**Kick-off: long-stroke electric parallel gripper**

Our customer runs contract testing laboratories with small robot arms that move vials, jars and boxes. It operates the cells itself and pays for every repair. Its present grippers open too little for the boxes, or are too bulky for the chambers. It needs 400 new ones a year.

- **Grip:** 90 mm total stroke in about one second, 60 N at each finger, 0.5 kg payload. Bare fingers must take items from 15 to 90 mm wide. The closing position should repeat within ±0.05 mm.
- **Power loss:** the cell's emergency stop cuts the supply. A held item must not drop.
- **Access:** with the fingers closed, the front 120 mm must pass a port 75 mm wide and 50 mm high. Inside the chamber there is 160 mm of width for opening. Overall length stays under 250 mm in every position, without jaws.
- **Mass:** under 1.1 kg.
- **Supply:** 24 V, 30 W at most, with RS-485, through one four-pin M8 connector to IEC 61076-2-104.
- **Mounting:** existing foot adapters have four M4 screws on 28 x 34 mm and two 3 mm pins 47 mm apart. Side adapters have four M4 on 18 x 44 mm and two pins 44 mm apart. Existing jaws use two M3 screws 12 mm apart.
- **Duty:** 1,000 grips a day for five years, in dry rooms, IP20.
- **Upkeep:** greasing twice a year, with the gripper still on the arm. The technicians have hand tools and a bench press.
- **Cost:** aim for €900 for parts and assembly.

Processes and suppliers are open. Please come back with a layout, the force calculation and a list of what still needs testing.

## Design

## A wide stroke through a narrow port

The port and the stroke pull against each other. The tool has to be under 75 mm wide when closed, yet move each finger 45 mm.

Straight rails are the obvious layout. But a carriage only 20 mm long that travels 45 mm needs 65 mm of rail a side, so with the rails in line the body is 130 mm wide at all times. It never enters the port. Rails side by side would make it narrower, but each finger would then stand to one side of its rail, and the grip would twist the carriage.

I therefore swing each finger on a parallelogram, which folds in front of the body and keeps the finger upright. The body's head is about 63 mm wide and 45 mm thick.

The links are 65 mm long and swing from 45° to nearly upright: 65 × (sin 45° − sin 0.8°) = 45.1 mm a finger. A 50 mm link would shorten the tool, but it would have to lean 64° and the finger would rise 28 mm on closing. With 65 mm it rises 19 mm, and the length limit allows that. The arm's program has to follow this rise.

## One nut pulls both fingers

Both outer links carry a pair of crank arms toward the centre line. A yoke pulls the arms down together, so the fingers stay symmetric with one motor. The shoes in the yoke stand 13 mm from the link roots.

Two fingers at 60 N need 2 × 60 × 65/13 = 600 N, times a geometry factor that peaks at 0.91 about mid-stroke. That makes 547 N at the nut without friction. With springs and a pivot friction of 0.1, I estimate 620 N.

The yoke is C45 steel, 25 mm wide, in a guide of 25.03 mm. The guide takes the side load when only one finger touches, which would otherwise bend the screw. Bronze shoes swivel in the yoke and slide in the forked arms. At full grip each carries about 140 N before friction, on 19.5 mm², or 7 MPa.

The arm's loaded tine is 3.1 mm thick and 4 mm wide. It sees about 95 MPa at full grip and 190 MPa at the motor's limit. That is too close to the yield of 6061 for a part that cycles, so the outer links are 7075-T6. The inner links carry mainly tension and stay in 6061-T6. The fingers are 7075-T6, for threads that see many jaw changes.

## Ball screw and brake, or a plain thread

A plain 8 x 1 thread locks itself and would save a brake. At a friction of 0.12 it is only about 26% efficient, and the chosen motor would then give 226 N at the nut. For 620 N at full speed a motor would have to deliver about 28 W at the shaft, which leaves too little of the 30 W supply for its losses.

I use a bought ball screw, 8 x 1, at 85%. The 10.75 mm nut travel in one second is 645 rpm, and a 7:1 planetary stage puts the motor at 4,515 rpm. The motor gives 0.022 N m there:

- Thrust: 0.022 × 7 × 0.9 × 0.85 × 2π/0.001 = 740 N rated, and about 910 N at the current limit.
- Voltage: 14.2 V back-EMF plus 0.73 A × 5 Ω is 18 V of the 24 V.

The screw can be driven backward, so the gearmotor carries a spring-applied brake of 0.04 N m. Holding 620 N takes 620 × 0.001/(2π × 7) = 0.014 N m.

The brake takes a moment to close, and a grip could slacken meanwhile if the supply were cut first. The controller therefore closes the brake at every grip while the motor still pulls, and only then reports the grip; the arm lifts after that report. To open, the motor takes up the load before the brake lifts. After power-up the brake stays on until the cell sends a separate command to find the open stop.

## Keeping thrust out of the gearhead

A grip pulls the screw upward. The load passes through the locknut, a double-row angular-contact bearing and a steel retainer into an aluminium carrier. Two 3 mm dowels take it from there into the frame: 455 N each at the motor's limit, or 64 MPa in shear. A jaw coupling joins the gearhead to the screw and passes torque only.

## Play in eight pivots

All link pivots are hardened 4 mm pins in flanged bronze bushes. The bushes are bonded on a setting pin, so their bores keep 4.03 mm and the thin eyes aren't stretched. At full grip the most loaded pair, at an outer root, carries about 480 N, or 11 MPa.

Each bush has a 1.2 mm grease hole, through link and bush to the pin. Without it the links would have to come off for greasing. During bonding a greased wire in the hole lines up bush and link and keeps the adhesive out.

The thinnest eyes are the inner roots', 3.7 mm wide. The grip acts 35.75 mm above the outer pivot, and upright links stand 10 mm apart, so an inner link pulls with up to 60 × 35.75/10 = 215 N. That is 54 N on each side of an eye. The drilled side keeps 2.75 × 2.5 = 6.9 mm², which makes 8 MPa. Even nine times that at the hole's edges is about 70 MPa, or 140 at the motor's limit, against a yield of at least 240. In fatigue, the 70 MPa is an amplitude of 35, against about 95 for 6061-T6.

A torsion spring at each inner root pushes its link open with 100 to 180 N mm. This keeps pivots, shoes, nut and bearing on the flanks that a grip loads. The gripping faces are toed in by 0.3° to allow for the play that a grip takes up.

## Milled from bar at 400 a year

A die for the frame at, say, €30,000 would add €75 to each gripper over the first year, and guide, root holes and dowel holes would still be machined. So frame, base cap, carrier and covers are milled from 6061-T6, and the housing parts are anodised.

The frame's guide, root holes and carrier dowel holes are cut from one zero, because their relative position decides how evenly the fingers move. Bushes, shoes and retainer are turned. Gearmotor, screw, bearing, coupling and pins are bought.

## Controller and leads

The controller sits in a side pocket under its own cover. The M8 shell is clamped to that cover, which takes the cable's pull. A silicone pad leads the motor bridge's heat into the cover.

Five motor and brake leads and five encoder leads leave through a notch in the base cap and plug into the board. No wire crosses a moving joint.

## Assembly and upkeep

Carrier, screw, gearmotor and yoke are built as one unit on the bench. It slides into the frame from the front onto its dowels and is screwed fast from the rear. Links and root pins follow, then the shoes from outside, the fingers, the controller and its leads, the base cap and the covers.

Each face cover comes off with four M2 screws. That opens screw, guide and shoes for grease while the gripper stays on the arm. The link bushes take grease from a syringe through their holes: the outer roots from the side with the fingers closed, all others from above with the fingers open. The supply is off each time, and the brake keeps the position.

The price of this layout is a slow change of the ball screw or its bearing: base cap, shoes, fingers and links come off before the drive unit can. Worn bushes are replaced together with their link.

## Check against the brief

- **Stroke:** met, 90.1 mm against 90.
- **Item width:** met; the bare faces go from about 100 mm apart to 10 mm, for items of 90 to 15 mm.
- **One second:** to be tested. It holds at constant speed, and the spare voltage must cover the ramps.
- **60 N a finger:** met by calculation at the worst place, 620 N needed against 740 N; the friction is to be tested.
- **0.5 kg:** met at rest. At a jaw friction of 0.1 the grip holds 2 × 0.1 × 60 = 12 N against 4.9 N. That leaves 14 m/s² for the arm's upward acceleration; the customer still has to name the arm's peak, emergency stop included.
- **Repeatability:** to be tested.
- **Power loss:** to be tested. The brake holds a full grip, with 0.04 N m against 0.014, and it closes before the arm lifts; the grip that is left after a power cut must be measured. The brake's closing and release times add to the cycle. The search for the open stop lets go of a held item, so the item must be supported before the cell commands it.
- **Port:** met, 63 x 45 mm through 75 x 50 mm.
- **Open width and length:** met, 144 mm of the 160 mm and 222 mm of the 250 mm.
- **Mass:** met. The nominal value is 925 g, and a tally of the pieces runs to about 970 g, under the 1,100 g allowed.
- **Supply:** met; the peak is budgeted at 1.1 A, or 26 W of the 30 W. The motor takes 0.9 A of it and the brake 0.1 A.
- **Connector, adapters and jaws:** met, to the given patterns: a four-pin M8, M4 on 28 x 34 and 18 x 44 mm with pins 47 and 44 mm apart, and jaw screws 12 mm apart.
- **Five years' duty:** to be tested. The link springs are the first concern, then wear of the guide, which is part of the frame, and the brake, which closes about 1.8 million times. At 180 N mm the springs' 1.3 mm wire sees about 950 MPa, roughly half its strength, which leaves little reserve. Their fatigue life must be worked out from the wire maker's data before release, and their preload lowered if it falls short.
- **IP20:** to be tested at the link openings, which have no seals.
- **Greasing on the arm, hand tools and press:** met for screw, guide and shoes. The link bushes are within reach through their grease holes, but the spread of the grease in them is to be tested.
- **€900:** not costed. Milling without dies, mostly standard bought parts and a single motor serve it, but gearmotor, ball screw and milled parts must be priced before release.

design.py (build123d, millimetres) builds the pieces and their assembly, and ends with product, the parts list, where each made piece names the folder of its shop programs. Its other words: bodies: what moves as one, the first standing still; joins: how the copies of a body hold; joints: a tree, each at 0 in the pose drawn; flexible: thin and springy; stops: copies that meet at the end of a range; loops: pins that close a linkage; couples: gears, screws, belts and cables; springs: their two ends; cables: drawn only; order: each copy with the way it comes from, and how far; show: about six seconds of the product at work; stands: false if it is held, hung or bolted down; mounted: what a wall, door or bench holds; part_of: the larger machine; carries: the load of its use; yearly: how many are made in a year; spec: the ratings, loads, sizes and flows of such a product; drives: what moves each axis; tools: tool points with their payload; unit: two parts of one bought reducer or screw. Part 1 of 2:

FILE: design.py
"""Long-stroke electric parallel gripper: 90 mm stroke, 60 N a finger, 24 V.

A brushless gearmotor with a holding brake turns a ball screw. Its nut pulls a yoke down, whose swivel shoes swing the two outer links;
the inner links complete a parallelogram on each side and keep the fingers upright. Two springs take up the play. It stands fully open.
"""
import math

from build123d import *


# Housing. Frame, base cap and covers share one origin: the middle of the mounting face.
BODY_X, BODY_Y, TOP_Z = 26.75, 22.5, 132.5  # half width, half thickness, height
HEAD = [(BODY_X, 98.5, 10), (33, 108, 7.5), (19, TOP_Z, 5)]  # neck, flare and top corner: x, z, radius
BASE_H, BASE_CHAMFER = 19.5, 0.7
COVER_T, BEVEL = 4, 3.5
FRAME_Y = BODY_Y - COVER_T
FACE_SCREWS = [(x, z) for z in (47, 90.2) for x in (-20, 20)]
FACE_SCREW_SINK = 2.2
COVER_POCKET, COVER_POCKET_DEPTH = (-15, 15, 24, 96, 6.5), 2  # lightens the face covers from inside
SCORE_Z, SCORE_DEPTH, MARK = 87.3, 0.25, (5.5, 1.4)
RECESSES = [(21, 55, 84.7), (23.75, 21.5, 51.5)]  # floor x, from z, to z
RECESS_Y, RECESS_R = 14, 4.1  # depth of the recesses and their twins at the rear
LEAD_IN = 0.3
CORNER_R, SMALL_R, DEEP_R = 3.25, 2.1, 4.1  # milled inside corners

# Linkage
LINK_L, LEAN = 65, 45
OUTER_ROOT = (20, 110.5)  # x, z
SHORT_SIDE = (-10, 15)  # from an outer pivot to the inner one
INNER_ROOT = (OUTER_ROOT[0] + SHORT_SIDE[0], OUTER_ROOT[1] + SHORT_SIDE[1])
OUTER_EYE, INNER_EYE = ((x + LINK_L * math.sin(math.radians(LEAN)), z + LINK_L * math.cos(math.radians(LEAN))) for x, z in (OUTER_ROOT, INNER_ROOT))
ROOTS = [(side * x, z) for side in (1, -1) for x, z in (OUTER_ROOT, INNER_ROOT)]
EYES = [(side * x, z) for side in (1, -1) for x, z in (OUTER_EYE, INNER_EYE)]
LINK_Y, EYE_R, EYE_BLEND = 12, 5.75, 8
INNER_SHANK = 4.8
INNER_WINDOW, INNER_FORK = (10.5, 31), 39.5  # along the link
OUTER_WINDOW, OUTER_FORK = (14, 46.5), 55
WINDOW_Y, WINDOW_R = 7.5, 4.5
OUTER_BACK, OUTER_TIP = -1.4, 2.1  # the shank's straight edge, and its tapered edge at the eye
OUTER_HEEL = (7.2, -3.5, 7)
OUTER_SHOULDER = [(-6, 2.9, 3), (-6, 9, 3), (OUTER_BACK, 13.6, 5)]
PIN_D, PIN_RUN, PIN_SLIP, PIN_PRESS = 4, 4.03, 4.01, 3.99  # h6 pins; reamed holes in the bushes, in fingers and rear cheek, and in the front cheek
ROOT_PIN_L, PIN_POCKET = 40, (4.1, 1.9)  # the root pins' ends locate the face covers
BUSH_D, BUSH_GLUE = 6, 0.03  # each pair is bonded on a setting pin: the bores stay to size and in line, the thin eyes free of hoop stress
BUSH_FLANGE, FLANGE_SEAT = (7.5, 0.5), 7.6  # sunk flush at the eyes; at the roots it stands proud as the thrust face
GREASE_D, GREASE_IN = 1.2, 2.5  # hole through link and bush to the pin, and its way in from the bush's outer face
GREASE_LEAN, OUTER_ROOT_GREASE_LEAN = -LEAN, 70  # from the link's axis: upright while the gripper is open; at the outer roots it faces outward once closed
FORK_GAP, FORK_PLAY, ROOT_PLAY = 0.6, 0.05, 0.1  # a side; the eye bushes reach across the gap to the finger
FINGER_Y, BLADE_T, BLADE_H, BLADE_R, FOOT_BLEND = 6, 7.5, 31.5, 3, 4
TOE_IN = 0.3  # degrees: the gripping faces stand parallel once the grip has taken up the pivots' play
TIP_X = -EYE_R - BLADE_H * math.tan(math.radians(TOE_IN))
JAW_HOLES = (14.75, 26.75)  # above the inner eye
GRIP_X, GRIP_Z, GRIP_FORCE = INNER_EYE[0] - EYE_R, INNER_EYE[1] + sum(JAW_HOLES) / 2, 60  # between the jaw holes; N a finger
PAYLOAD = 0.5  # kg
FORK_Y = FINGER_Y + FORK_GAP
BUSH_L = LINK_Y - FINGER_Y - FORK_PLAY
ROOT_FLANGE_Y = LINK_Y + BUSH_FLANGE[1]

# Yoke, shoes and crank arms
SHOE_X, SHOE_Z, TRAVEL, OVERTRAVEL = 7, 114, 10.75, 0.15  # the stops lie beyond the working stroke
CRANK = OUTER_ROOT[0] - SHOE_X
ARM_PAST, ARM_OPEN, ARM_SHUT, ARM_STOP = (math.degrees(math.atan((SHOE_Z - down - OUTER_ROOT[1]) / CRANK)) for down in (-OVERTRAVEL, 0, TRAVEL, TRAVEL + OVERTRAVEL))
SWING = ARM_OPEN - ARM_SHUT  # 44 degrees: each finger moves 45 mm inward and 19 mm up
ARM_ANGLE = 180 + LEAN - ARM_OPEN  # in the link's own plane
ARM_L, ARM_HALF, ARM_SLOT_FROM, ARM_SLOT_W, ARM_Y = 17.5, 5.8, 10.3, 6, 8
HUB_FLAT, HUB_BACK = -5.75, -5.5  # the hub is cut back between the arms
SHOE_D, SHOE_PLAY, SHOE_L, SHOE_REACH = 8, 0.03, 6.2, 4.1  # its journal turns in the yoke, its flats slide in the arm's slot at 7 MPa
SHOE_Y = LINK_Y + ROOT_PLAY
SHOES = [(x, side * SHOE_Y, SHOE_Z) for x in (SHOE_X, -SHOE_X) for side in (-1, 1)]
YOKE_X, YOKE_Y, CHEEK_Y, WAIST_X, GUIDE_PLAY = 12.5, 18.2, 12.3, 11, 0.03  # both cheeks slide between the frame's guide flats
YOKE_TOP, YOKE_FLOOR, YOKE_BOTTOM = 7, -8.3, -12  # about the shoes

# Inside of the frame
BAY_X, GUIDE_X = 17, YOKE_X + GUIDE_PLAY / 2
PAD_Y, BACK_Y = 13.5, 16.5  # the bay's back wall ties both legs together; the carrier sits on its pad
OPEN_STOP_Z = SHOE_Z + YOKE_TOP + OVERTRAVEL
SHUT_STOP_Z = SHOE_Z + YOKE_BOTTOM - TRAVEL - OVERTRAVEL
ROOF_Z, GUIDE_FROM = SHUT_STOP_Z + 1.2, SHUT_STOP_Z - 4.5
SLOT_Y = ROOT_FLANGE_Y + ROOT_PLAY
BRIDGE_X, LIP_Z, PIN_SLIP_DEPTH = 3.75, 109.5, 8
WELLS = [(30.3, 106, CORNER_R), (27.5, 102.5, CORNER_R), (23.5, 98, DEEP_R)]  # room for the hubs: reach, floor, corner
SIDE_MOUNT_Z = (34, 78)
SIDE_MOUNT = [(y, z) for z in SIDE_MOUNT_Z for y in (-9, 9)]  # M4, with a dowel hole between each pair

# Link springs. Each rides on the root bushes of an inner link and opens it with 100 to 180 N mm, so that
# the pivots stay loaded, and shoes, nut and bearing always lie on the flanks that a grip loads.
SPRING_WIRE, SPRING_R, SPRING_PITCH, SPRING_PRELOAD = 1.3, 3.9, 1.4, 55
SPRING_LEAN, LINK_LEG_LEAN, LINK_LEG = 19, 32, 6  # both legs lean in from upright: one lies on the bridge, one across the edge of the link's lowest rung
SPRING_TURNS = 10.5 + (LINK_LEG_LEAN - SPRING_LEAN) / 360
BRIDGE_LEG = (INNER_ROOT[0] - BRIDGE_X - (SPRING_R + SPRING_WIRE / 2) * math.cos(math.radians(SPRING_LEAN))) / math.sin(math.radians(SPRING_LEAN))
SPRING_L = SPRING_TURNS * SPRING_PITCH
SPRING_TIPS = [(SPRING_R, -BRIDGE_LEG, 0), tuple(Vector(SPRING_R, LINK_LEG, SPRING_L).rotate(Axis.Z, 360 * SPRING_TURNS))]
SPRING_ROOM_Y, SPRING_ROOM_TO, SPRING_ROOM_R = 8.3, 5.5, 1.25  # the small corners leave the leg a flat seat over the bush

# Ball screw, bearing, carrier and coupling
SCREW_D, SCREW_LEAD, SCREW_TOP = 8, 1, 30.5  # heights from the collar's underside; the ball track is left plain
COLLAR_D, COLLAR_H = 9, 1.75
NUT_D, NUT_AF, NUT_L, NOSE_D, NOSE_PITCH, NOSE_L = 16, 14, 12, 14, 1, 3.5  # its nose screws into the yoke; in a grip its body bears on the yoke's floor
BEARING_BORE, BEARING_D, BEARING_W, JOURNAL_TIGHT = 6, 17, 9, 0.005  # journal ground to k5
BEARING_SHIM = (13, BEARING_D - 0.1, 0.25)  # picked from 0.1 to 0.5 thick so that the seated retainer nips the outer ring
LOCK_PITCH, LOCKNUT_H, LOCK_RELIEF = 0.75, 3, (4.9, 1.5)
LOCK_END = -BEARING_W - LOCKNUT_H - 0.5
SHAFT_D, SHAFT_PLAY, SHAFT_FLAT, FLAT_L = 5, 0.03, 2, 4.8
RETAINER_D, RETAINER_T, RETAINER_SPIGOT, SHOULDER_D, SPIGOT_PLAY = 31, 2.5, 0.75, 14.5, 0.05
RETAINER_SCREWS = [(11 * x, 11 * y) for x, y in ((1, 0), (0, 1), (-1, 0), (0, -1))]
KEY_HOLE, KEY_WINDOW = 3.2, 5  # keys reach the gearhead's screws through the retainer, and the coupling's set screw through the carrier
COUPLING_D, COUPLING_L, HUB_L = 10, 15, 5
CARRIER_X, CARRIER_R, CARRIER_H, CARRIER_TOP = BAY_X - 0.5, 1.5, 30, SHUT_STOP_Z - RETAINER_T
CARRIER_Z = CARRIER_TOP - CARRIER_H
PAD_FROM = CARRIER_Z + 1
COLLAR_Z = CARRIER_TOP - RETAINER_SPIGOT - BEARING_SHIM[2]
SEAT_DEPTH = CARRIER_TOP - COLLAR_Z + BEARING_W
COUPLING_Z, SCREW_END = COLLAR_Z + LOCK_END - COUPLING_L, LOCK_END - HUB_L
KEY_WINDOW_Z = COUPLING_Z + HUB_L / 2 - CARRIER_Z
FIXING_X, CARRIER_SCREW_SINK = 13.5, 3.2
CARRIER_SCREWS = [(side * FIXING_X, z) for z in (5.5, 22.5) for side in (-1, 1)]  # M3 from the rear: they draw the carrier onto its pad
CARRIER_DOWELS = [(side * FIXING_X, 14) for side in (-1, 1)]  # they place the drive unit and take its thrust
CARRIER_DOWEL, CARRIER_DOWEL_PRESS, CARRIER_DOWEL_SLIP = (3, 10), 2.98, (3.02, 5.5)

# Gearmotor, brake and encoder
MOTOR_D, MOTOR_L, GEARHEAD_L, BRAKE_L = 32, 22, 17, 10
MOTOR_BEARING, MOTOR_BEARINGS_Z = (4, 10, 3), (1, MOTOR_L - 3)  # bore, outside, width
STATOR, STATOR_Z = (16.6, 29, 13), 5
OUTPUT_BEARING = (8, 16, 5)
GEAR_W, GEAR_Z = 6, 1
SUN_BORE, SUN_D, RING_D = 2, 4.2, 25.2  # 12 and 72 teeth of module 0.35, as their pitch circles
RATIO, PLANET_ORBIT = round(1 + RING_D / SUN_D), (SUN_D + RING_D) / 4
GEARHEAD_Z = CARRIER_Z - GEARHEAD_L
MOTOR_Z = GEARHEAD_Z - MOTOR_L
BRAKE_Z = MOTOR_Z - BRAKE_L
BRAKE_BORE, DISC_D, DISC_T, DISC_Z = 14, 26, 1.5, 7.3
PILOT_D, PILOT_DEPTH, GEARHEAD_PCD, GEARHEAD_SCREW_SEAT = 19, 2, 26, 25.5
GEARHEAD_SCREWS = [(GEARHEAD_PCD / 2 * math.cos(math.radians(a)), GEARHEAD_PCD / 2 * math.sin(math.radians(a))) for a in range(45, 360, 90)]
# The winding has 0.03 N m an ampere and 5 ohms. A stroke in one second is 4500 rpm, which at rated torque takes 18 of the 24 V.
MOTOR_RATED, MOTOR_PEAK, GEAR_EFFICIENCY, SCREW_EFFICIENCY = 0.022, 0.027, 0.9, 0.85  # N m at 0.73 A, and at the controller's limit of 0.9 A
THRUST_PER_NM = RATIO * GEAR_EFFICIENCY * SCREW_EFFICIENCY * 2000 * math.pi / SCREW_LEAD
TAIL_D, TAIL_L, TAIL_SHOULDER = 3, 3, -4.2  # the rotor's rear end, from the motor's rear face
MAGNET_D, MAGNET_H = 6, 2.5
HOLDER_D, HOLDER_L, MAGNET_SEAT = 8, 6.5, (6.1, 2)  # brass keeps the magnet 4 mm from the brake's steel
HOLDER_Z = MOTOR_Z + TAIL_SHOULDER - HOLDER_L
ENCODER_D, ENCODER_T, ENCODER_FLAT, SPACER_L = 31, 1, -12, 4
ENCODER_Z = BRAKE_Z - SPACER_L - ENCODER_T
ENCODER_SCREWS = [(0, -12), (0, 12)]

# Inside and underside of the base cap
WELL_D, WELL_FLOOR = 33.5, 2
CHANNEL_X, CHANNEL_Y, CHANNEL_FLOOR, NOTCH_FLOOR = -21, 8, 6, 13
BASE_SCREWS, BASE_SCREW_SINK = [(x, y) for x in (-20, 20) for y in (-11, 11)], 5.5
BASE_DOWELS, DOWEL_D, DOWEL_L, DOWEL_PRESS, DOWEL_SLIP = [(19.5, -16), (-19.5, 16)], 2.5, 6, 2.48, 2.53
MOUNT_HOLES = [(x, y) for x in (-14, 14) for y in (-17, 17)]  # M4, for the adapter plate that comes with each make of robot
MOUNT_DOWELS, MOUNT_DOWEL = [(-23.5, 0), (23.5, 0)], (3, 4.5)  # H7, for ISO 2338 pins

# Controller cover and connector
LID_H, LID_Y, LID_FROM, LID_TO, LID_R, LID_CHAMFER = 7, 18, 10, 86, 4, 1.5
LID_X = -BODY_X - LID_H
LID_SLOPE, LID_SLOPE_ANGLE = 3, 30
LID_SCREWS, LID_SCREW_SINK = [(y, z) for z in (13.5, 82.5) for y in (-14.5, 14.5)], 4.5
LID_DOWELS = [(y, 82) for y in (-9, 9)]  # they place the cover, and so the connector's shell
PLUG_Z, PLUG_D, PLUG_PROUD, PLUG_HOLE = 71, 8, 11, 8.2  # M8 x 1 to IEC 61076-2-104; the barrel is plain at the thread's major diameter
PLUG_NUT_AF, PLUG_NUT_H = 12, 3
PLUG_BORE, PLUG_DEPTH, PLUG_FLANGE = 5.6, 7, (10, 2)  # the shell's flange: across flats, height
PLUG_FOOT, PLUG_STANDOFF = (7, 3.9), 6  # the insert's foot, and the way from board to cover
PLUG_KEY, PLUG_PLAY, PLUG_RIB = 2.3, 0.1, (2.5, 6)  # the flat that keys insert to shell; the cover's ribs beside the flange
# The male face, seen from outside with the close pair on top: 1 (+24 V) lower left, 2 (bus B) upper left, 3 (0 V) lower right, 4 (bus A) upper right
PLUG_PINS, PLUG_PIN_HOLE = [(-1.7, -0.5), (-1.08, 1.45), (1.7, -0.5), (1.08, 1.45)], 1

# Controller, in its own plane (x toward the front, y up)
BOARD_W, BOARD_L, BOARD_T, BOARD_R, BOARD_Z, BOARD_HOLE = 30, 52, 1.6, 2.5, 52, 2.2
BOARD_X, POCKET_X = -BODY_X + 2, -BODY_X + 3.5  # the lugs that carry it, and the floor under it
POCKET_Y, POCKET_TOP, LUG_R = BOARD_W / 2 + 0.5, BOARD_Z + BOARD_L / 2 + 0.5, 2.75
PLUG_AT = (0, PLUG_Z - BOARD_Z)
BOARD_SCREW_X, BOARD_SCREW_ROWS = 12, (-12.5, 23)
BOARD_SCREWS = [(x, y) for y in BOARD_SCREW_ROWS for x in (-BOARD_SCREW_X, BOARD_SCREW_X)]
LID_INSIDE = BOARD_X - BOARD_T - PLUG_STANDOFF
PLUG_L = LID_INSIDE - LID_X + PLUG_PROUD
DRIVER_AT, DRIVER = (-3.5, -6.5), (9.7, 4.4, 1.2)
PAD_T, PAD_SQUEEZE = 3, 0.6
HEAT_BOSS_X = BOARD_X - BOARD_T - DRIVER[2] - PAD_T + PAD_SQUEEZE
PH = dict(ways=5, pitch=2, socket=(13.9, 7.6, 5.5), plug=(11.8, 6.9, 3.9), proud=2)  # JST PH: width, depth, height
SH = dict(ways=5, pitch=1, socket=(7, 4.25, 2.9), plug=(6, 5, 1.9), proud=2)  # JST SH
SOCKET_INSET = 0.7
MOTOR_SOCKET_AT, SENSOR_SOCKET_AT = ((x, -BOARD_L / 2 + SOCKET_INSET) for x in (-5, 7.2))
ENCODER_SOCKET_AT = (ENCODER_FLAT + SOCKET_INSET, -5)
WIRE_Z, GROMMET_X, GROMMET_Y, LEAD_PITCH = 15, -16.5, 4, 1.3

# Threads and screw seats
PITCH = {2: 0.4, 3: 0.5, 4: 0.7}
CAP_SEAT = {2: (2.4, 4), 3: (3.4, 6)}  # clearance hole, counterbore
SUNK_SEAT = {2: (2.4, 4.5)}  # clearance hole, countersink for ISO 10642
TAP_DEPTH = dict(face=5, lid=4.3, base=7, mount=8, side=6.5, retainer=6.3, carrier=7)
SET_SCREW_L = 3
REAM_SPARE, DRILL_POINT = 0.8, 140

# Turns that point a piece's own z axis that way
UP, DOWN, RIGHT, LEFT, FRONT, BACK = Rot(0, 0, 0), Rot(180, 0, 0), Rot(0, 90, 0), Rot(0, -90, 0), Rot(90, 0, 0), Rot(-90, 0, 0)
ON_BASE = (Align.CENTER, Align.CENTER, Align.MIN)


# ---------------------------------------------------------------- sketches and hole features

def outline(corners):
    """A polygon whose corners (u, v, radius) are rounded."""
    with BuildSketch() as sketch:
        with BuildLine():
            Polyline(*[corner[:2] for corner in corners], close=True)
        make_face()
        for u, v, radius in (corner for corner in corners if len(corner) == 3):
            fillet(sketch.vertices().sort_by_distance((u, v, 0))[0], radius)
    return sketch.sketch


def symmetric(half):
    return outline(half + [(-corner[0], *corner[1:]) for corner in reversed(half)])


def panel(u0, u1, v0, v1, *radius):
    return outline([(u0, v0, *radius), (u1, v0, *radius), (u1, v1, *radius), (u0, v1, *radius)])


def extrude_x(sketch, x0, x1, mode=Mode.ADD):
    extrude(Plane.YZ.offset(x0) * sketch, x1 - x0, dir=(1, 0, 0), mode=mode)


def extrude_y(sketch, y0, y1, mode=Mode.ADD):
    extrude(Plane.XZ.offset(-y0) * sketch, y1 - y0, dir=(0, 1, 0), mode=mode)


def extrude_z(sketch, z0, z1, mode=Mode.ADD):
    extrude(Plane.XY.offset(z0) * sketch, z1 - z0, dir=(0, 0, 1), mode=mode)


def turn(profile, mode=Mode.ADD):
    """Revolves a profile of (diameter, z) about the z axis."""
    revolve(Plane.XZ * outline([(d / 2, z) for d, z in profile]), Axis.Z, mode=mode)


def sleeve(bore, outside, z0, z1, inner=LEAD_IN, outer=LEAD_IN):
    """The profile of a ring with all four edges chamfered."""
    return [(bore + 2 * inner, z0), (outside - 2 * outer, z0), (outside, z0 + outer), (outside, z1 - outer),
            (outside - 2 * outer, z1), (bore + 2 * inner, z1), (bore, z1 - inner), (bore, z0 + inner)]


def holes(points, facing, profile):
    """Cuts a hole of profile (diameter, depth) at each point of a face that looks toward facing."""
    with BuildPart(mode=Mode.PRIVATE) as tool:
        turn([(0, 0), *[(d, -depth) for d, depth in profile], *([(0, -profile[-1][1])] if profile[-1][0] else [])])
    with Locations(*[Pos(*point) * facing for point in points]):
        add(tool.part, mode=Mode.SUBTRACT)


def mouth(d):
    return [(d + 2 * LEAD_IN, 0), (d, LEAD_IN)]


def through(d, length):
    return mouth(d) + [(d, length - LEAD_IN), (d + 2 * LEAD_IN, length)]


def point_length(d):
    return d / 2 / math.tan(math.radians(DRILL_POINT / 2))


def tap_drill(d, depth):
    """Diameter and full depth of the hole under a blind thread."""
    return round(d - PITCH[d], 2), depth + 2 * PITCH[d]


def ream_drill(d, depth):
    return round(d - 0.2, 1), depth + REAM_SPARE


def blind(d, depth, pilot):
    drill, deep = pilot(d, depth)
    return mouth(d) + [(d, depth), (drill, depth), (drill, deep), (0, deep + point_length(drill))]


def tapped(d, use):
    return blind(d, TAP_DEPTH[use], tap_drill)


def counterbored(d, sink, length):
    clear, head = CAP_SEAT[d]
    return [(head, 0), (head, sink), (clear, sink), (clear, length)]


def countersunk(d, length):
    clear, head = SUNK_SEAT[d]
    return [(head, 0), (clear, (head - clear) / 2), (clear, length)]


# ---------------------------------------------------------------- housing

def housing_outline():
    return symmetric([(BODY_X, BASE_H), *HEAD])


def drive_bay(top):
    return symmetric([(BAY_X, BASE_H - 3 * DEEP_R), (BAY_X, top, DEEP_R)])


def yoke_guide():
    return panel(-GUIDE_X, GUIDE_X, GUIDE_FROM, OPEN_STOP_Z, DEEP_R)


def on_carrier(places):
    return [(x, CARRIER_Z + z) for x, z in places]


def recess(side, z0, z1):
    return panel(side * RECESS_Y, side * (BODY_Y + 2 * RECESS_R), z0, z1, RECESS_R)


def cut_recesses(*sides):
    for side in sides:
        for floor, z0, z1 in RECESSES:
            extrude_x(recess(side, z0, z1), floor, BODY_X + 1, Mode.SUBTRACT)


def board_pocket():
    return symmetric([(POCKET_Y, LID_FROM), (POCKET_Y, POCKET_TOP, SMALL_R)])


def board_relief():
    """The room under the controller, which leaves four lugs standing."""
    low, high = (BOARD_Z + row for row in BOARD_SCREW_ROWS)
    tip, nose = BOARD_SCREW_X - LUG_R, LUG_R - 0.25
    return symmetric([(POCKET_Y, LID_FROM), (POCKET_Y, low - LUG_R, SMALL_R), (tip, low - LUG_R, nose), (tip, low + LUG_R, nose),
                      (POCKET_Y, low + LUG_R, SMALL_R), (POCKET_Y, high - LUG_R, SMALL_R), (tip, high - LUG_R, nose), (tip, POCKET_TOP, SMALL_R)])


def make_frame():
    with BuildPart() as frame:
        extrude_y(housing_outline(), -FRAME_Y, FRAME_Y)
        extrude_y(drive_bay(ROOF_Z), -FRAME_Y, PAD_Y, Mode.SUBTRACT)
        extrude_y(drive_bay(PAD_FROM), PAD_Y, BACK_Y, Mode.SUBTRACT)
        extrude_y(yoke_guide(), -FRAME_Y, FRAME_Y, Mode.SUBTRACT)
        front = frame.edges().group_by(Axis.Y)[0]
        chamfer([e for e in front if abs(e.center().X) < BAY_X + 1 and e.center().Z < OPEN_STOP_Z + 1], LEAD_IN)
        for side in (1, -1):
            extrude_y(panel(side * BRIDGE_X, side * 2 * BODY_X, LIP_Z, TOP_Z + 1), -SLOT_Y, SLOT_Y, Mode.SUBTRACT)
        for reach, floor, corner in WELLS:
            extrude_z(panel(-reach, reach, -SLOT_Y, SLOT_Y, corner), floor, LIP_Z, Mode.SUBTRACT)
        cut_recesses(1, -1)
        extrude_x(board_pocket(), -BODY_X, BOARD_X, Mode.SUBTRACT)
        extrude_x(board_relief(), BOARD_X, POCKET_X, Mode.SUBTRACT)
        holes([(x, FRAME_Y, z) for x, z in ROOTS], BACK, mouth(PIN_SLIP) + [(PIN_SLIP, PIN_SLIP_DEPTH)])
        holes([(x, -FRAME_Y, z) for x, z in ROOTS], FRONT, mouth(PIN_PRESS) + [(PIN_PRESS, 2 * FRAME_Y - PIN_SLIP_DEPTH)])
        for side, facing in ((-1, FRONT), (1, BACK)):
            holes([(x, side * FRAME_Y, z) for x, z in FACE_SCREWS], facing, tapped(2, "face"))
        holes([(x, y, BASE_H) for x, y in BASE_SCREWS], DOWN, tapped(3, "base"))
        holes([(x, y, BASE_H) for x, y in BASE_DOWELS], DOWN, blind(DOWEL_SLIP, DOWEL_L / 2 + 0.5, ream_drill))
        holes([(-BODY_X, y, z) for y, z in LID_SCREWS if z > BASE_H], LEFT, tapped(2, "lid"))
        holes([(BOARD_X, y, BOARD_Z + up) for y, up in BOARD_SCREWS], LEFT, mouth(2) + [(2, -BOARD_X - BAY_X)])
        holes([(BODY_X, y, z) for y, z in SIDE_MOUNT], RIGHT, tapped(4, "side"))
        holes([(BODY_X, 0, z) for z in SIDE_MOUNT_Z], RIGHT, blind(*MOUNT_DOWEL, ream_drill))
        holes([(-BODY_X, y, z) for y, z in LID_DOWELS], LEFT, blind(DOWEL_PRESS, DOWEL_L / 2, ream_drill))
        holes([(x, FRAME_Y, z) for x, z in on_carrier(CARRIER_SCREWS)], BACK, counterbored(3, CARRIER_SCREW_SINK, FRAME_Y - PAD_Y))
        holes([(x, FRAME_Y, z) for x, z in on_carrier(CARRIER_DOWELS)], BACK, mouth(CARRIER_DOWEL_PRESS) + [(CARRIER_DOWEL_PRESS, FRAME_Y - PAD_Y)])
    return frame.part


def score_mark():
    with BuildSketch() as sketch:
        with Locations((0, SCORE_Z)):
            SlotOverall(*MARK)
    return sketch.sketch


def make_front_cover():
    with BuildPart() as cover:
        extrude_y(symmetric([(BODY_X, 0), *HEAD]), -BODY_Y, -FRAME_Y)
        chamfer(cover.edges().group_by(Axis.Y)[0], BEVEL)
        split(bisect_by=Plane.XY.offset(BASE_H))
        cut_recesses(-1)
        score = outline([(-BODY_Y, SCORE_Z - SCORE_DEPTH), (SCORE_DEPTH - BODY_Y, SCORE_Z), (-BODY_Y, SCORE_Z + SCORE_DEPTH)])
        extrude_x(score, -BODY_X, BODY_X, Mode.SUBTRACT)
        extrude_y(score_mark(), -BODY_Y, 2 * SCORE_DEPTH - BODY_Y, Mode.SUBTRACT)
        extrude_y(panel(*COVER_POCKET), -FRAME_Y - COVER_POCKET_DEPTH, -FRAME_Y, Mode.SUBTRACT)
        holes([(x, -BODY_Y, z) for x, z in FACE_SCREWS], FRONT, counterbored(2, FACE_SCREW_SINK, COVER_T))
        holes([(x, -FRAME_Y, z) for x, z in ROOTS], BACK, mouth(PIN_POCKET[0]) + [PIN_POCKET])
    return cover.part


def make_rear_cover():
    """The front cover's mirror image"""
    front = make_front_cover()
    with BuildPart() as cover:
        mirror(front, about=Plane.XZ)
    return cover.part


def base_outline():
    return symmetric([(BODY_X - BEVEL, -BODY_Y), (BODY_X, BEVEL - BODY_Y), (BODY_X, BODY_Y - BEVEL), (BODY_X - BEVEL, BODY_Y)])


def wire_channel():
    return panel(CHANNEL_X, 0, -CHANNEL_Y, CHANNEL_Y, CORNER_R)


def make_base_cap():
    with BuildPart() as cap:
        extrude_z(base_outline(), 0, BASE_H)
        chamfer(cap.edges().group_by(Axis.Z)[0], BASE_CHAMFER)
        chamfer(cap.edges().group_by(Axis.Z)[-1], LEAD_IN)
        holes([(0, 0, BASE_H)], UP, mouth(WELL_D) + [(WELL_D, BASE_H - WELL_FLOOR)])
        extrude_z(wire_channel(), CHANNEL_FLOOR, BASE_H, Mode.SUBTRACT)
        extrude_z(panel(-BODY_X - 1, 0, -CHANNEL_Y, CHANNEL_Y), NOTCH_FLOOR, BASE_H, Mode.SUBTRACT)
        holes([(x, y, 0) for x, y in BASE_SCREWS], DOWN, counterbored(3, BASE_SCREW_SINK, BASE_H))
        holes([(x, y, 0) for x, y in MOUNT_HOLES], DOWN, tapped(4, "mount"))
        holes([(x, y, 0) for x, y in MOUNT_DOWELS], DOWN, blind(*MOUNT_DOWEL, ream_drill))
        holes([(x, y, BASE_H) for x, y in BASE_DOWELS], UP, blind(DOWEL_PRESS, DOWEL_L / 2, ream_drill))
        holes([(-BODY_X, y, z) for y, z in LID_SCREWS if z < BASE_H], LEFT, tapped(2, "lid"))
    return cap.part


def lid_outline():
    return panel(-LID_Y, LID_Y, LID_FROM, LID_TO, LID_R)


def lid_pocket():
    """Room for the controller's parts, with a bay for the wires between the lower screws."""
    bay, sill = NOTCH_FLOOR + 1, BASE_H - 1
    return symmetric([(CHANNEL_Y + 3, bay, SMALL_R), (CHANNEL_Y + 3, sill, 1.5), (POCKET_Y, sill, SMALL_R), (POCKET_Y, POCKET_TOP, SMALL_R)])


def heat_boss():
    y, z = -DRIVER_AT[0], BOARD_Z + DRIVER_AT[1]
    return panel(y - DRIVER[0] / 2, y + DRIVER[0] / 2, z - DRIVER[1] / 2, z + DRIVER[1] / 2, 0.5)


def plug_ribs():
    """They flank the flats of the connector's flange, so that it can't turn."""
    near, (width, length) = (PLUG_FLANGE[0] + PLUG_PLAY) / 2, PLUG_RIB
    return [panel(side * near, side * (near + width), PLUG_Z - length / 2, PLUG_Z + length / 2, 0.5) for side in (1, -1)]


def make_controller_cover():
    run = LID_SLOPE / math.tan(math.radians(LID_SLOPE_ANGLE))
    with BuildPart() as lid:
        extrude_x(lid_outline(), LID_X, -BODY_X)
        chamfer(lid.edges().group_by(Axis.X)[0], LID_CHAMFER)
        for end, inward in ((LID_FROM, 1), (LID_TO, -1)):
            extrude_y(outline([(LID_X, end), (LID_X + run, end), (LID_X, end + inward * LID_SLOPE)]), -LID_Y, LID_Y, Mode.SUBTRACT)
        extrude_x(lid_pocket(), LID_INSIDE, -BODY_X, Mode.SUBTRACT)
        for boss in (heat_boss(), *plug_ribs()):
            extrude_x(boss, LID_INSIDE, HEAT_BOSS_X)
        holes([(-BODY_X, y, z) for y, z in LID_DOWELS], RIGHT, blind(DOWEL_SLIP, DOWEL_L / 2 + 0.5, ream_drill))
        holes([(LID_X, y, z) for y, z in LID_SCREWS], LEFT, counterbored(2, LID_SCREW_SINK, LID_H))
        holes([(LID_INSIDE, 0, PLUG_Z)], RIGHT, mouth(PLUG_HOLE) + [(PLUG_HOLE, LID_INSIDE - LID_X)])
    return lid.part


# ---------------------------------------------------------------- linkage (a link's root is its origin, its eye on z)

def inner_link_outline():
    with BuildSketch() as sketch:
        Rectangle(INNER_SHANK, LINK_L, align=(Align.CENTER, Align.MIN))
        with Locations((0, 0), (0, LINK_L)):
            Circle(EYE_R)
        fillet(sketch.vertices().filter_by_position(Axis.Y, 1, LINK_L - 1), EYE_BLEND)
    return sketch.sketch


def on_arm(along, across, radius):
    place = Vector(along, across).rotate(Axis.Z, ARM_ANGLE)
    return place.X, place.Y, radius


def outer_link_blank():
    """Tapered shank, eye and crank arm."""
    with BuildSketch() as sketch:
        add(outline([(OUTER_TIP, LINK_L), (OUTER_BACK, LINK_L), *reversed(OUTER_SHOULDER),
                     on_arm(ARM_L, -ARM_HALF, 1.5), on_arm(ARM_L, ARM_HALF, 1.5), OUTER_HEEL]))
        with Locations((0, LINK_L)):
            Circle(EYE_R)
        fillet(sketch.vertices().filter_by_position(Axis.Y, LINK_L - EYE_R, LINK_L - 1), 2 * EYE_BLEND)
    return sketch.sketch


def outer_link_outline():
    """The crank arm is forked for its shoe"""
    half = ARM_SLOT_W / 2
    with BuildSketch() as sketch:
        add(outer_link_blank())
        with Locations(on_arm(ARM_SLOT_FROM + ARM_L / 2, 0, 0)[:2]):
            SlotCenterToCenter(ARM_L, ARM_SLOT_W, rotation=ARM_ANGLE, mode=Mode.SUBTRACT)
        fillet([sketch.vertices().sort_by_distance(on_arm(ARM_L, across, 0))[0] for across in (-half, half)], 0.6)
    return sketch.sketch


def link_openings(window, fork):
    return [panel(-WINDOW_Y, WINDOW_Y, *window, WINDOW_R), panel(-FORK_Y, FORK_Y, fork, LINK_L + EYE_R + 2 * WINDOW_R, WINDOW_R)]


def ladder(profile, window, fork, root_grease=GREASE_LEAN):
    """Two cheeks joined by a hub and a rung, with a bush seat and two grease holes at each end."""
    extrude_y(profile, -LINK_Y, LINK_Y)
    for opening in link_openings(window, fork):
        extrude_x(opening, -2 * EYE_R, 2 * EYE_R, Mode.SUBTRACT)
    holes([(0, -LINK_Y, 0)], FRONT, through(BUSH_D, 2 * LINK_Y))
    for y, z, lean in ((ROOT_FLANGE_Y, 0, root_grease), (LINK_Y, LINK_L, GREASE_LEAN)):  # cut from the pivot outward
        holes([(0, side * (y - GREASE_IN), z) for side in (-1, 1)], Rot(0, lean + 180, 0), [(GREASE_D, 0), (GREASE_D, 2 * EYE_R)])
    sink = BUSH_FLANGE[1]
    for side, facing in ((-1, FRONT), (1, BACK)):
        holes([(0, side * LINK_Y, LINK_L)], facing, [(FLANGE_SEAT, 0), (FLANGE_SEAT, sink), (BUSH_D + 2 * LEAD_IN, sink), (BUSH_D, sink + LEAD_IN), (BUSH_D, LINK_Y)])


def spring_room(corner=SPRING_ROOM_R):
    return panel(-SPRING_ROOM_Y, SPRING_ROOM_Y, -2 * EYE_R, SPRING_ROOM_TO, corner)


def make_inner_link():
    with BuildPart() as link:
        ladder(inner_link_outline(), INNER_WINDOW, INNER_FORK)
        extrude_x(spring_room(), -2 * EYE_R, 2 * EYE_R, Mode.SUBTRACT)
    return link.part


def make_link_spring():
    """It ends just past a half turn, so the link's leg leans further in than the bridge's."""
    with BuildPart() as spring:
        with BuildLine() as coil:
            Helix(SPRING_PITCH, SPRING_L, SPRING_R)
        with BuildSketch(Plane.XZ), Locations((SPRING_R, 0)):
            Circle(SPRING_WIRE / 2)
        sweep(path=coil.line, is_frenet=True)
        for end, leg in zip(spring.faces().filter_by(GeomType.PLANE).sort_by(Axis.Z), (BRIDGE_LEG, LINK_LEG)):
            extrude(end, leg)
    return spring.part


def yoke_gap():
    return panel(-ARM_Y, ARM_Y, HUB_BACK - ARM_L, HUB_BACK, CORNER_R)


def make_outer_link():
    with BuildPart() as link:
        ladder(outer_link_outline(), OUTER_WINDOW, OUTER_FORK, OUTER_ROOT_GREASE_LEAN)
        extrude_x(panel(-ARM_Y, ARM_Y, -ARM_L, ARM_L), -2 * ARM_L, HUB_FLAT, Mode.SUBTRACT)
        extrude_x(yoke_gap(), HUB_FLAT, ARM_L, Mode.SUBTRACT)
    return link.part


FINGER_PINS = [(-SHORT_SIDE[0], -SHORT_SIDE[1]), (0, 0)]  # the inner eye is the finger's origin


def finger_outline():
    with BuildSketch() as sketch:
        SlotCenterPoint(Vector(FINGER_PINS[0]) / 2, FINGER_PINS[1], 2 * EYE_R)
        add(outline([(-EYE_R, 0), (BLADE_T - EYE_R, 0), (BLADE_T - EYE_R, BLADE_H), (TIP_X, BLADE_H)]))
        slope = Vector(SHORT_SIDE).normalized()
        tangent = Vector(slope.Y, -slope.X) * EYE_R
        knee = tangent + slope * ((BLADE_T - EYE_R - tangent.X) / slope.X)
        add(outline([(0, 0), (tangent.X, tangent.Y), (knee.X, knee.Y)]))
        fillet(sketch.vertices().sort_by_distance(knee)[0], FOOT_BLEND)
    return sketch.sketch


def blade_outline():
    return symmetric([(FINGER_Y, -BLADE_H), (FINGER_Y, BLADE_H, BLADE_R)])


def make_finger():
    with BuildPart() as finger:
        extrude_y(finger_outline(), -FINGER_Y, FINGER_Y)
        fillet(finger.edges().filter_by(Axis.X).group_by(Axis.Z)[-1], BLADE_R)
        holes([(x, -FINGER_Y, z) for x, z in FINGER_PINS], FRONT, through(PIN_SLIP, 2 * FINGER_Y))
        holes([(TIP_X, 0, z) for z in JAW_HOLES], LEFT, mouth(3) + [(3, BLADE_T - EYE_R - TIP_X)])
        holes([(TIP_X, 0, 0)], LEFT, mouth(3) + [(3, -TIP_X - 0.5)])
        heel_x, heel_z = FINGER_PINS[0]
        holes([(heel_x, 0, heel_z - EYE_R)], DOWN, mouth(3) + [(3, EYE_R - 0.5)])  # the outer pin's set screw
    return finger.part


def make_bush():
    """Its origin lies in the flange's outer face."""
    (flange_d, flange_t), outside = BUSH_FLANGE, BUSH_D - BUSH_GLUE
    with BuildPart() as bush:
        turn([(0, -BUSH_L), (outside - 2 * LEAD_IN, -BUSH_L), (outside, LEAD_IN - BUSH_L), (outside, -flange_t), (flange_d, -flange_t),
              (flange_d, -LEAD_IN), (flange_d - 2 * LEAD_IN, 0), (0, 0)])
        holes([(0, 0, 0)], UP, through(PIN_RUN, BUSH_L))
        holes([(0, 0, -GREASE_IN)], LEFT, [(GREASE_D, 0), (GREASE_D, BUSH_D)])
    return bush.part


# ---------------------------------------------------------------- drive

def yoke_outline():
    return symmetric([(YOKE_X, YOKE_BOTTOM, 0.5), (YOKE_X, YOKE_TOP - DEEP_R), (YOKE_X - DEEP_R, YOKE_TOP)])


def yoke_channel():
    return panel(-2 * YOKE_X, 2 * YOKE_X, -CHEEK_Y, CHEEK_Y)


def yoke_waist(side):
    """Only the cheeks touch the guide."""
    return panel(side * WAIST_X, side * 2 * WAIST_X, -CHEEK_Y, CHEEK_Y, DEEP_R)


def make_yoke():
    with BuildPart() as yoke:
        extrude_y(yoke_outline(), -YOKE_Y, YOKE_Y)
        chamfer(yoke.faces().filter_by(Plane.XZ).edges(), LEAD_IN)
        extrude_z(yoke_channel(), YOKE_FLOOR, YOKE_TOP, Mode.SUBTRACT)
        for side in (1, -1):
            extrude_z(yoke_waist(side), YOKE_BOTTOM, YOKE_FLOOR, Mode.SUBTRACT)
        holes([(0, 0, YOKE_FLOOR)], UP, mouth(NOSE_D) + [(NOSE_D, YOKE_FLOOR - YOKE_BOTTOM)])
        holes([(x, -YOKE_Y, 0) for x in (SHOE_X, -SHOE_X)], FRONT, through(SHOE_D, 2 * YOKE_Y))
    return yoke.part


def make_shoe():
    """It goes in from outside, lies between crank arm and face cover, and is drawn by its M3 thread."""
    d, flat = SHOE_D - SHOE_PLAY, (ARM_SLOT_W - SHOE_PLAY) / 2
    with BuildPart() as shoe:
        turn([(0, -SHOE_REACH), (d - 2 * LEAD_IN, -SHOE_REACH), (d, LEAD_IN - SHOE_REACH), (d, SHOE_L - LEAD_IN), (d - 2 * LEAD_IN, SHOE_L), (0, SHOE_L)])
        for side in (1, -1):
            extrude_x(outline([(side * flat, 0), (side * d, 0), (side * d, -SHOE_REACH), (side * (flat - LEAD_IN), -SHOE_REACH), (side * flat, LEAD_IN - SHOE_REACH)]), -d, d, Mode.SUBTRACT)
        holes([(0, 0, SHOE_L)], UP, through(3, SHOE_L + SHOE_REACH))
    return shoe.part


def carrier_plan():
    return panel(-CARRIER_X, CARRIER_X, -PAD_Y, PAD_Y, CARRIER_R)


def make_carrier():
    with BuildPart() as carrier:
        extrude_z(carrier_plan(), 0, CARRIER_H)
        holes([(0, 0, CARRIER_H)], UP, mouth(BEARING_D) + [(BEARING_D, SEAT_DEPTH), (SHOULDER_D, SEAT_DEPTH), (SHOULDER_D, CARRIER_H)])
        holes([(0, 0, 0)], DOWN, mouth(PILOT_D) + [(PILOT_D, PILOT_DEPTH)])
        holes([(x, y, CARRIER_H) for x, y in GEARHEAD_SCREWS], UP, counterbored(3, CARRIER_H - GEARHEAD_SCREW_SEAT, CARRIER_H))
        holes([(x, y, CARRIER_H) for x, y in RETAINER_SCREWS], UP, tapped(2, "retainer"))
        holes([(x, PAD_Y, z) for x, z in CARRIER_SCREWS], BACK, tapped(3, "carrier"))
        holes([(x, PAD_Y, z) for x, z in CARRIER_DOWELS], BACK, blind(*CARRIER_DOWEL_SLIP, ream_drill))
        holes([(0, PAD_Y, KEY_WINDOW_Z)], BACK, [(KEY_WINDOW, 0), (KEY_WINDOW, 2 * PAD_Y)])
    return carrier.part


def make_magnet_holder():
    seat_d, seat_depth = MAGNET_SEAT
    with BuildPart() as holder:
        Cylinder(HOLDER_D / 2, HOLDER_L, align=ON_BASE)
        holes([(0, 0, 0)], DOWN, mouth(seat_d) + [(seat_d, seat_depth)])
        holes([(0, 0, HOLDER_L)], UP, mouth(TAIL_D) + [(TAIL_D, HOLDER_L)])
    return holder.part


def make_retainer():
    spigot = BEARING_D - SPIGOT_PLAY
    with BuildPart() as retainer:
        turn([(SHOULDER_D, -RETAINER_SPIGOT), (spigot - 2 * LEAD_IN, -RETAINER_SPIGOT), (spigot, LEAD_IN - RETAINER_SPIGOT), (spigot, 0), (RETAINER_D, 0),
              (RETAINER_D, RETAINER_T - LEAD_IN), (RETAINER_D - 2 * LEAD_IN, RETAINER_T), (SHOULDER_D, RETAINER_T)])
        holes([(x, y, RETAINER_T) for x, y in RETAINER_SCREWS], UP, countersunk(2, RETAINER_T))
        with Locations(*GEARHEAD_SCREWS):
            Hole(KEY_HOLE / 2)
    return retainer.part


# ---------------------------------------------------------------- boards

def controller_outline():
    return panel(-BOARD_W / 2, BOARD_W / 2, -BOARD_L / 2, BOARD_L / 2, BOARD_R)


def make_controller_board():
    with BuildPart() as board:
        extrude_z(controller_outline(), 0, BOARD_T)
        with Locations(*BOARD_SCREWS):
            Hole(BOARD_HOLE / 2)
        with Locations(PLUG_AT), Locations(*PLUG_PINS):
            Hole(PLUG_PIN_HOLE / 2)
    return board.part


def encoder_outline():
    with BuildSketch() as sketch:
        Circle(ENCODER_D / 2)
        split(bisect_by=Plane.YZ.offset(ENCODER_FLAT))
    return sketch.sketch


def make_encoder_board():
    with BuildPart() as board:
        extrude_z(encoder_outline(), 0, ENCODER_T)
        with Locations(*ENCODER_SCREWS):
            Hole(BOARD_HOLE / 2)
    return board.part


# ---------------------------------------------------------------- bought parts

def make_ring(bore, outside, width):
    with BuildPart() as ring:
        Cylinder(outside / 2, width, align=ON_BASE)
        Hole(bore / 2)
    return ring.part


def make_block(length, width, height):
    with BuildPart() as block:
        Box(length, width, height, align=ON_BASE)
    return block.part


def make_pin(d, length, edge=None):
    with BuildPart() as pin:
        Cylinder(d / 2, length, align=ON_BASE)
        chamfer(pin.edges().filter_by(GeomType.CIRCLE), edge or d / 10)
    return pin.part


def hexagon(across_flats):
    with BuildSketch() as sketch:
        RegularPolygon(across_flats / 2, 6, major_radius=False)
    return sketch.sketch


def shank(d, length):
    return [(0, -length), (0.76 * d, -length), (d, 0.12 * d - length)]


def make_cap_screw(d, length):
    head, key = {2: (3.8, 1.5), 3: (5.5, 2.5)}[d]
    with BuildPart() as screw:
        turn(shank(d, length) + [(d, 0), (head, 0), (head, 0.9 * d), (head - 0.16 * d, d), (0, d)])
        extrude_z(hexagon(key), 0.45 * d, d, Mode.SUBTRACT)
    return screw.part


def make_sunk_screw(d, length):
    with BuildPart() as screw:
        turn(shank(d, length) + [(d, -0.62 * d), (2.24 * d, 0), (0, 0)])
        extrude_z(hexagon({2: 1.3}[d]), -0.44 * d, 0, Mode.SUBTRACT)
    return screw.part


def make_set_screw(d, length):
    with BuildPart() as screw:
        turn(shank(d, length) + [(d, 0), (0, 0)])
        extrude_z(hexagon({2: 0.9, 3: 1.5}[d]), -0.39 * length, 0, Mode.SUBTRACT)
    return screw.part


def make_hex_nut(d, across_flats, height):
    with BuildPart() as nut:
        extrude_z(hexagon(across_flats), 0, height)
        turn([(d, 0), (0.98 * across_flats, 0), (1.2 * across_flats, 0.7), (1.2 * across_flats, height - 0.7),
              (0.98 * across_flats, height), (d, height)], Mode.INTERSECT)
    return nut.part


def make_ball_screw():
    """Its end comes machined to order: collar, journal, locknut thread, and a seat with a flat for the coupling."""
    neck_d, neck_w = LOCK_RELIEF
    end_d, journal, seat = SHAFT_D - SHAFT_PLAY, BEARING_BORE + JOURNAL_TIGHT, -BEARING_W
    with BuildPart() as screw:
        turn([(0, SCREW_END), (end_d - 2 * LEAD_IN, SCREW_END), (end_d, SCREW_END + LEAD_IN), (end_d, LOCK_END),
              (BEARING_BORE - 2 * LEAD_IN, LOCK_END), (BEARING_BORE, LOCK_END + LEAD_IN), (BEARING_BORE, seat), (neck_d, seat), (neck_d, seat + neck_w),
              (journal, seat + neck_w), (journal, 0), (COLLAR_D, 0), (COLLAR_D, COLLAR_H), (SCREW_D, COLLAR_H),
              (SCREW_D, SCREW_TOP - 0.5), (SCREW_D - 1, SCREW_TOP), (0, SCREW_TOP)])
        extrude_z(panel(-SHAFT_D, SHAFT_D, -SHAFT_D, -SHAFT_FLAT), SCREW_END, SCREW_END + FLAT_L, Mode.SUBTRACT)
    return screw.part


def make_ball_nut():
    bore = SCREW_D + 0.05
    with BuildPart() as nut:
        turn([(bore, -NOSE_L), (NOSE_D - 1, -NOSE_L), (NOSE_D, 0.5 - NOSE_L), (NOSE_D, 0), (NUT_D, 0), (NUT_D, NUT_L - LEAD_IN), (NUT_D - 2 * LEAD_IN, NUT_L), (bore, NUT_L)])
        for side in (1, -1):
            extrude_z(panel(-NUT_D, NUT_D, side * NUT_AF / 2, side * NUT_D), NUT_L / 2, NUT_L, Mode.SUBTRACT)
    return nut.part


def make_bearing_inner():
    with BuildPart() as ring:
        turn(sleeve(BEARING_BORE, 9.4, 0, BEARING_W, outer=0.1))
    return ring.part


def make_bearing_outer():
    with BuildPart() as ring:
        turn(sleeve(13.8, BEARING_D, 0, BEARING_W, inner=0.1))
        turn([(9.5, 0.6), (14, 0.6), (14, BEARING_W - 0.6), (9.5, BEARING_W - 0.6)])
    return ring.part


def sectors(angles, spread):
    """The coupling's jaws, seen along its axis."""
    with BuildSketch() as sketch:
        for angle in angles:
            rim = [Vector(COUPLING_D, 0).rotate(Axis.Z, angle + way * spread / 2) for way in (-1, 1)]
            Polygon(Vector(1, 0).rotate(Axis.Z, angle), *rim, align=None)
        Circle(COUPLING_D / 2, mode=Mode.INTERSECT)
        Circle(SHAFT_D / 2 + 0.5, mode=Mode.SUBTRACT)
    return sketch.sketch


def make_coupling_hub():
    with BuildPart() as hub:
        turn([(SHAFT_D + 2 * LEAD_IN, 0), (COUPLING_D, 0), (COUPLING_D, HUB_L), (SHAFT_D, HUB_L), (SHAFT_D, LEAD_IN)])
        extrude_z(sectors((45, 225), 50), HUB_L, COUPLING_L - HUB_L - 0.5)
        holes([(0, -COUPLING_D / 2, HUB_L / 2)], FRONT, [(2, 0), (2, COUPLING_D / 2 - 1)])
    return hub.part


def make_coupling_spider():
    with BuildPart() as spider:
        Cylinder(COUPLING_D / 2 - 0.1, COUPLING_L - 2 * HUB_L, align=ON_BASE)
        extrude_z(sectors(range(45, 360, 90), 50), 0, COUPLING_L, Mode.SUBTRACT)
    return spider.part


def make_motor_housing():
    with BuildPart() as housing:
        seat = MOTOR_BEARING[1]
        turn([(seat, 0), (MOTOR_D - 1, 0), (MOTOR_D, 0.5), (MOTOR_D, MOTOR_L), (seat, MOTOR_L), (seat, MOTOR_BEARINGS_Z[1]),
              (STATOR[1], MOTOR_BEARINGS_Z[1]), (STATOR[1], STATOR_Z), (seat, STATOR_Z)])
    return housing.part


def make_brake_magnet():
    lead_z, half, room = WIRE_Z - BRAKE_Z, PH["ways"] * LEAD_PITCH / 2 + 0.3, 0.1
    with BuildPart() as magnet:
        turn([(BRAKE_BORE, 0), (MOTOR_D - 1, 0), (MOTOR_D, 0.5), (MOTOR_D, BRAKE_L), (BRAKE_BORE, BRAKE_L), (BRAKE_BORE, DISC_Z + DISC_T + room),
              (DISC_D + 1, DISC_Z + DISC_T + room), (DISC_D + 1, DISC_Z - room), (BRAKE_BORE, DISC_Z - room)])
        extrude_x(panel(GROMMET_Y - half, GROMMET_Y + half, lead_z - 1.25, lead_z + 1.25, 1), GROMMET_X, GROMMET_X + 3)
        holes([(x, y, 0) for x, y in ENCODER_SCREWS], DOWN, [(2, 0), (2, 4)])
    return magnet.part


def make_brake_disc():
    with BuildPart() as disc:
        Cylinder(DISC_D / 2, DISC_T, align=ON_BASE)
        with Locations((0, 0, DISC_T / 2)):
            Cylinder(4, DISC_T + 2)
        Hole((MOTOR_BEARING[0] - SHAFT_PLAY) / 2)
    return disc.part

def make_motor_rotor():
    shaft, magnets, tail = MOTOR_BEARING[0] - SHAFT_PLAY, STATOR[0] - 0.6, TAIL_D - SHAFT_PLAY
    with BuildPart() as rotor:
        turn([(0, TAIL_SHOULDER - TAIL_L), (tail, TAIL_SHOULDER - TAIL_L), (tail, TAIL_SHOULDER), (shaft, TAIL_SHOULDER),
              (shaft, STATOR_Z - 0.9), (6, STATOR_Z - 0.9), (6, STATOR_Z + 1), (magnets, STATOR_Z + 1),
              (magnets, STATOR_Z + STATOR[2] - 1), (6, STATOR_Z + STATOR[2] - 1), (6, MOTOR_BEARINGS_Z[1] - 0.1), (shaft, MOTOR_BEARINGS_Z[1] - 0.1),
              (shaft, MOTOR_L + GEAR_Z), (SUN_BORE, MOTOR_L + GEAR_Z), (SUN_BORE, MOTOR_L + GEAR_Z + GEAR_W), (0, MOTOR_L + GEAR_Z + GEAR_W)])
    return rotor.part


def make_gearhead_ring():
    seat, pilot, wall = OUTPUT_BEARING[1], PILOT_D - SHAFT_PLAY, GEARHEAD_L - 6.5
    with BuildPart() as ring:
        turn([(RING_D, 0), (MOTOR_D, 0), (MOTOR_D, GEARHEAD_L), (pilot, GEARHEAD_L), (pilot, GEARHEAD_L + 1.5), (seat, GEARHEAD_L + 1.5), (seat, wall), (RING_D, wall)])
        holes([(x, y, GEARHEAD_L) for x, y in GEARHEAD_SCREWS], UP, [(3, 0), (3, 5.5)])
    return ring.part


def make_gearhead_output():
    journal, shaft, end = OUTPUT_BEARING[0] - SHAFT_PLAY, SHAFT_D - SHAFT_PLAY, COUPLING_Z + HUB_L - GEARHEAD_Z
    plate, shoulder = GEAR_Z + GEAR_W + 0.5, GEARHEAD_L - OUTPUT_BEARING[2] - 0.1
    with BuildPart() as output:
        turn([(0, plate), (22, plate), (22, plate + 2.5), (10, plate + 2.5), (10, shoulder), (journal, shoulder), (journal, GEARHEAD_L + 0.1), (10, GEARHEAD_L + 0.1), (10, GEARHEAD_L + 1),
              (shaft, GEARHEAD_L + 1), (shaft, end - LEAD_IN), (shaft - 2 * LEAD_IN, end), (0, end)])
        with Locations((0, 0, GEAR_Z)), PolarLocations(PLANET_ORBIT, 3):
            Cylinder(1.5, GEAR_W + 1, align=ON_BASE)
        extrude_z(panel(-SHAFT_D, SHAFT_D, -SHAFT_D, -SHAFT_FLAT), end - FLAT_L, end, Mode.SUBTRACT)
    return output.part


def make_connector_insert():
    """The board's half of a two-piece M8 connector: four pins to IEC 61076-2-104."""
    face = PLUG_STANDOFF + PLUG_L - PLUG_DEPTH
    with BuildPart() as insert:
        Cylinder((PLUG_BORE - PLUG_PLAY) / 2, face, align=ON_BASE)
        chamfer(insert.edges().sort_by(Axis.Z)[-1], LEAD_IN)
        extrude_z(panel(-PLUG_D, PLUG_D, -PLUG_D, PLUG_PLAY / 2 - PLUG_KEY), 0, face, Mode.SUBTRACT)
        Cylinder(PLUG_FOOT[0] / 2, PLUG_FOOT[1], align=ON_BASE)
        with Locations(*[(x, y, -BOARD_T - 0.4) for x, y in PLUG_PINS]):
            Cylinder(0.4, BOARD_T + 1, align=ON_BASE)
        with Locations(*[(x, y, face) for x, y in PLUG_PINS]):
            Cylinder(0.5, PLUG_DEPTH - 1, align=ON_BASE)
    return insert.part


def make_connector_shell():
    """The cover's half takes the cable's pull, bending and twist. It is keyed to the insert, and its flange lies over the insert's foot."""
    across_flats, height = PLUG_FLANGE
    with BuildPart() as shell:
        Cylinder(PLUG_D / 2, PLUG_L, align=ON_BASE)
        chamfer(shell.edges().sort_by(Axis.Z)[-1], 0.6)
        extrude_z(hexagon(across_flats), -height, 0)
        holes([(0, 0, -height)], DOWN, mouth(PLUG_BORE) + [(PLUG_BORE, height + PLUG_L)])
        extrude_z(panel(-PLUG_BORE / 2 - 0.1, -PLUG_KEY, -2, 2), LEAD_IN - height, PLUG_L - PLUG_DEPTH)
    return shell.part


def plug_section(kind, grow=0.0):
    """A plug's section with the rib that keys it."""
    half, high, middle = kind["plug"][0] / 2 + grow, kind["plug"][2] / 2 + grow, kind["socket"][2] / 2
    return symmetric([(half, middle - high), (half, middle + high), (0.6, middle + high), (0.6, middle + high + 0.2)])


def make_socket(kind):
    """Side-entry header: its mouth is at y = 0 and faces -y."""
    width, depth, height = kind["socket"]
    with BuildPart() as socket:
        extrude_y(panel(-width / 2, width / 2, 0, height), 0, depth)
        extrude_y(plug_section(kind), 0, kind["plug"][1] - kind["proud"], Mode.SUBTRACT)
    return socket.part


def make_plug(kind):
    with BuildPart() as plug:
        extrude_y(plug_section(kind, 0.01), -kind["proud"], kind["plug"][1] - kind["proud"])
    return plug.part


# ---------------------------------------------------------------- assembly

SIDES = {"right": Rot(0, 0, 0), "left": Rot(0, 0, 180)}
FACES = ((-1, FRONT), (1, BACK))
BOARD = Plane((BOARD_X, 0, BOARD_Z), x_dir=(0, -1, 0), z_dir=(-1, 0, 0)).location
MOTOR_PORT = BOARD * Pos(*MOTOR_SOCKET_AT, BOARD_T)
SENSOR_PORTS = [BOARD * Pos(*SENSOR_SOCKET_AT, BOARD_T), Pos(*ENCODER_SOCKET_AT, ENCODER_Z + ENCODER_T) * Rot(0, 0, -90)]
SPRING_SEAT = Pos(INNER_ROOT[0], SPRING_L / 2, INNER_ROOT[1]) * FRONT * Rot(0, 0, 180 + SPRING_LEAN)


def pivot(place, y=0):
    return Pos(place[0], y, place[1])


def grease_turn(place):
    """Brings a bush's grease hole in line with its link's."""
    lean = LEAN + (OUTER_ROOT_GREASE_LEAN if place[1] == OUTER_ROOT[1] else GREASE_LEAN)
    return Rot(0, math.copysign(lean, place[0]) - 90, 0)


if __name__ == "__main__":
    outer_link, inner_link, finger, bush, shoe, spring = make_outer_link(), make_inner_link(), make_finger(), make_bush(), make_shoe(), make_link_spring()
    finger_pin, root_pin, dowel, carrier_dowel = make_pin(PIN_D, 2 * LINK_Y), make_pin(PIN_D, ROOT_PIN_L), make_pin(DOWEL_D, DOWEL_L), make_pin(*CARRIER_DOWEL)
    m2x6, m2x8, m3x8, m3x20, m3x30 = make_cap_screw(2, 6), make_cap_screw(2, 8), make_cap_screw(3, 8), make_cap_screw(3, 20), make_cap_screw(3, 30)
    sunk_m2x8, motor_bearing = make_sunk_screw(2, 8), make_ring(*MOTOR_BEARING)
    set_m2x3, set_m3x3, hub = make_set_screw(2, SET_SCREW_L), make_set_screw(3, SET_SCREW_L), make_coupling_hub()
    planet, spacer = make_ring(3, (RING_D - SUN_D) / 2 - 0.1, GEAR_W), make_ring(BOARD_HOLE, 4, SPACER_L)
    sensor_socket, sensor_plug = make_socket(SH), make_plug(SH)
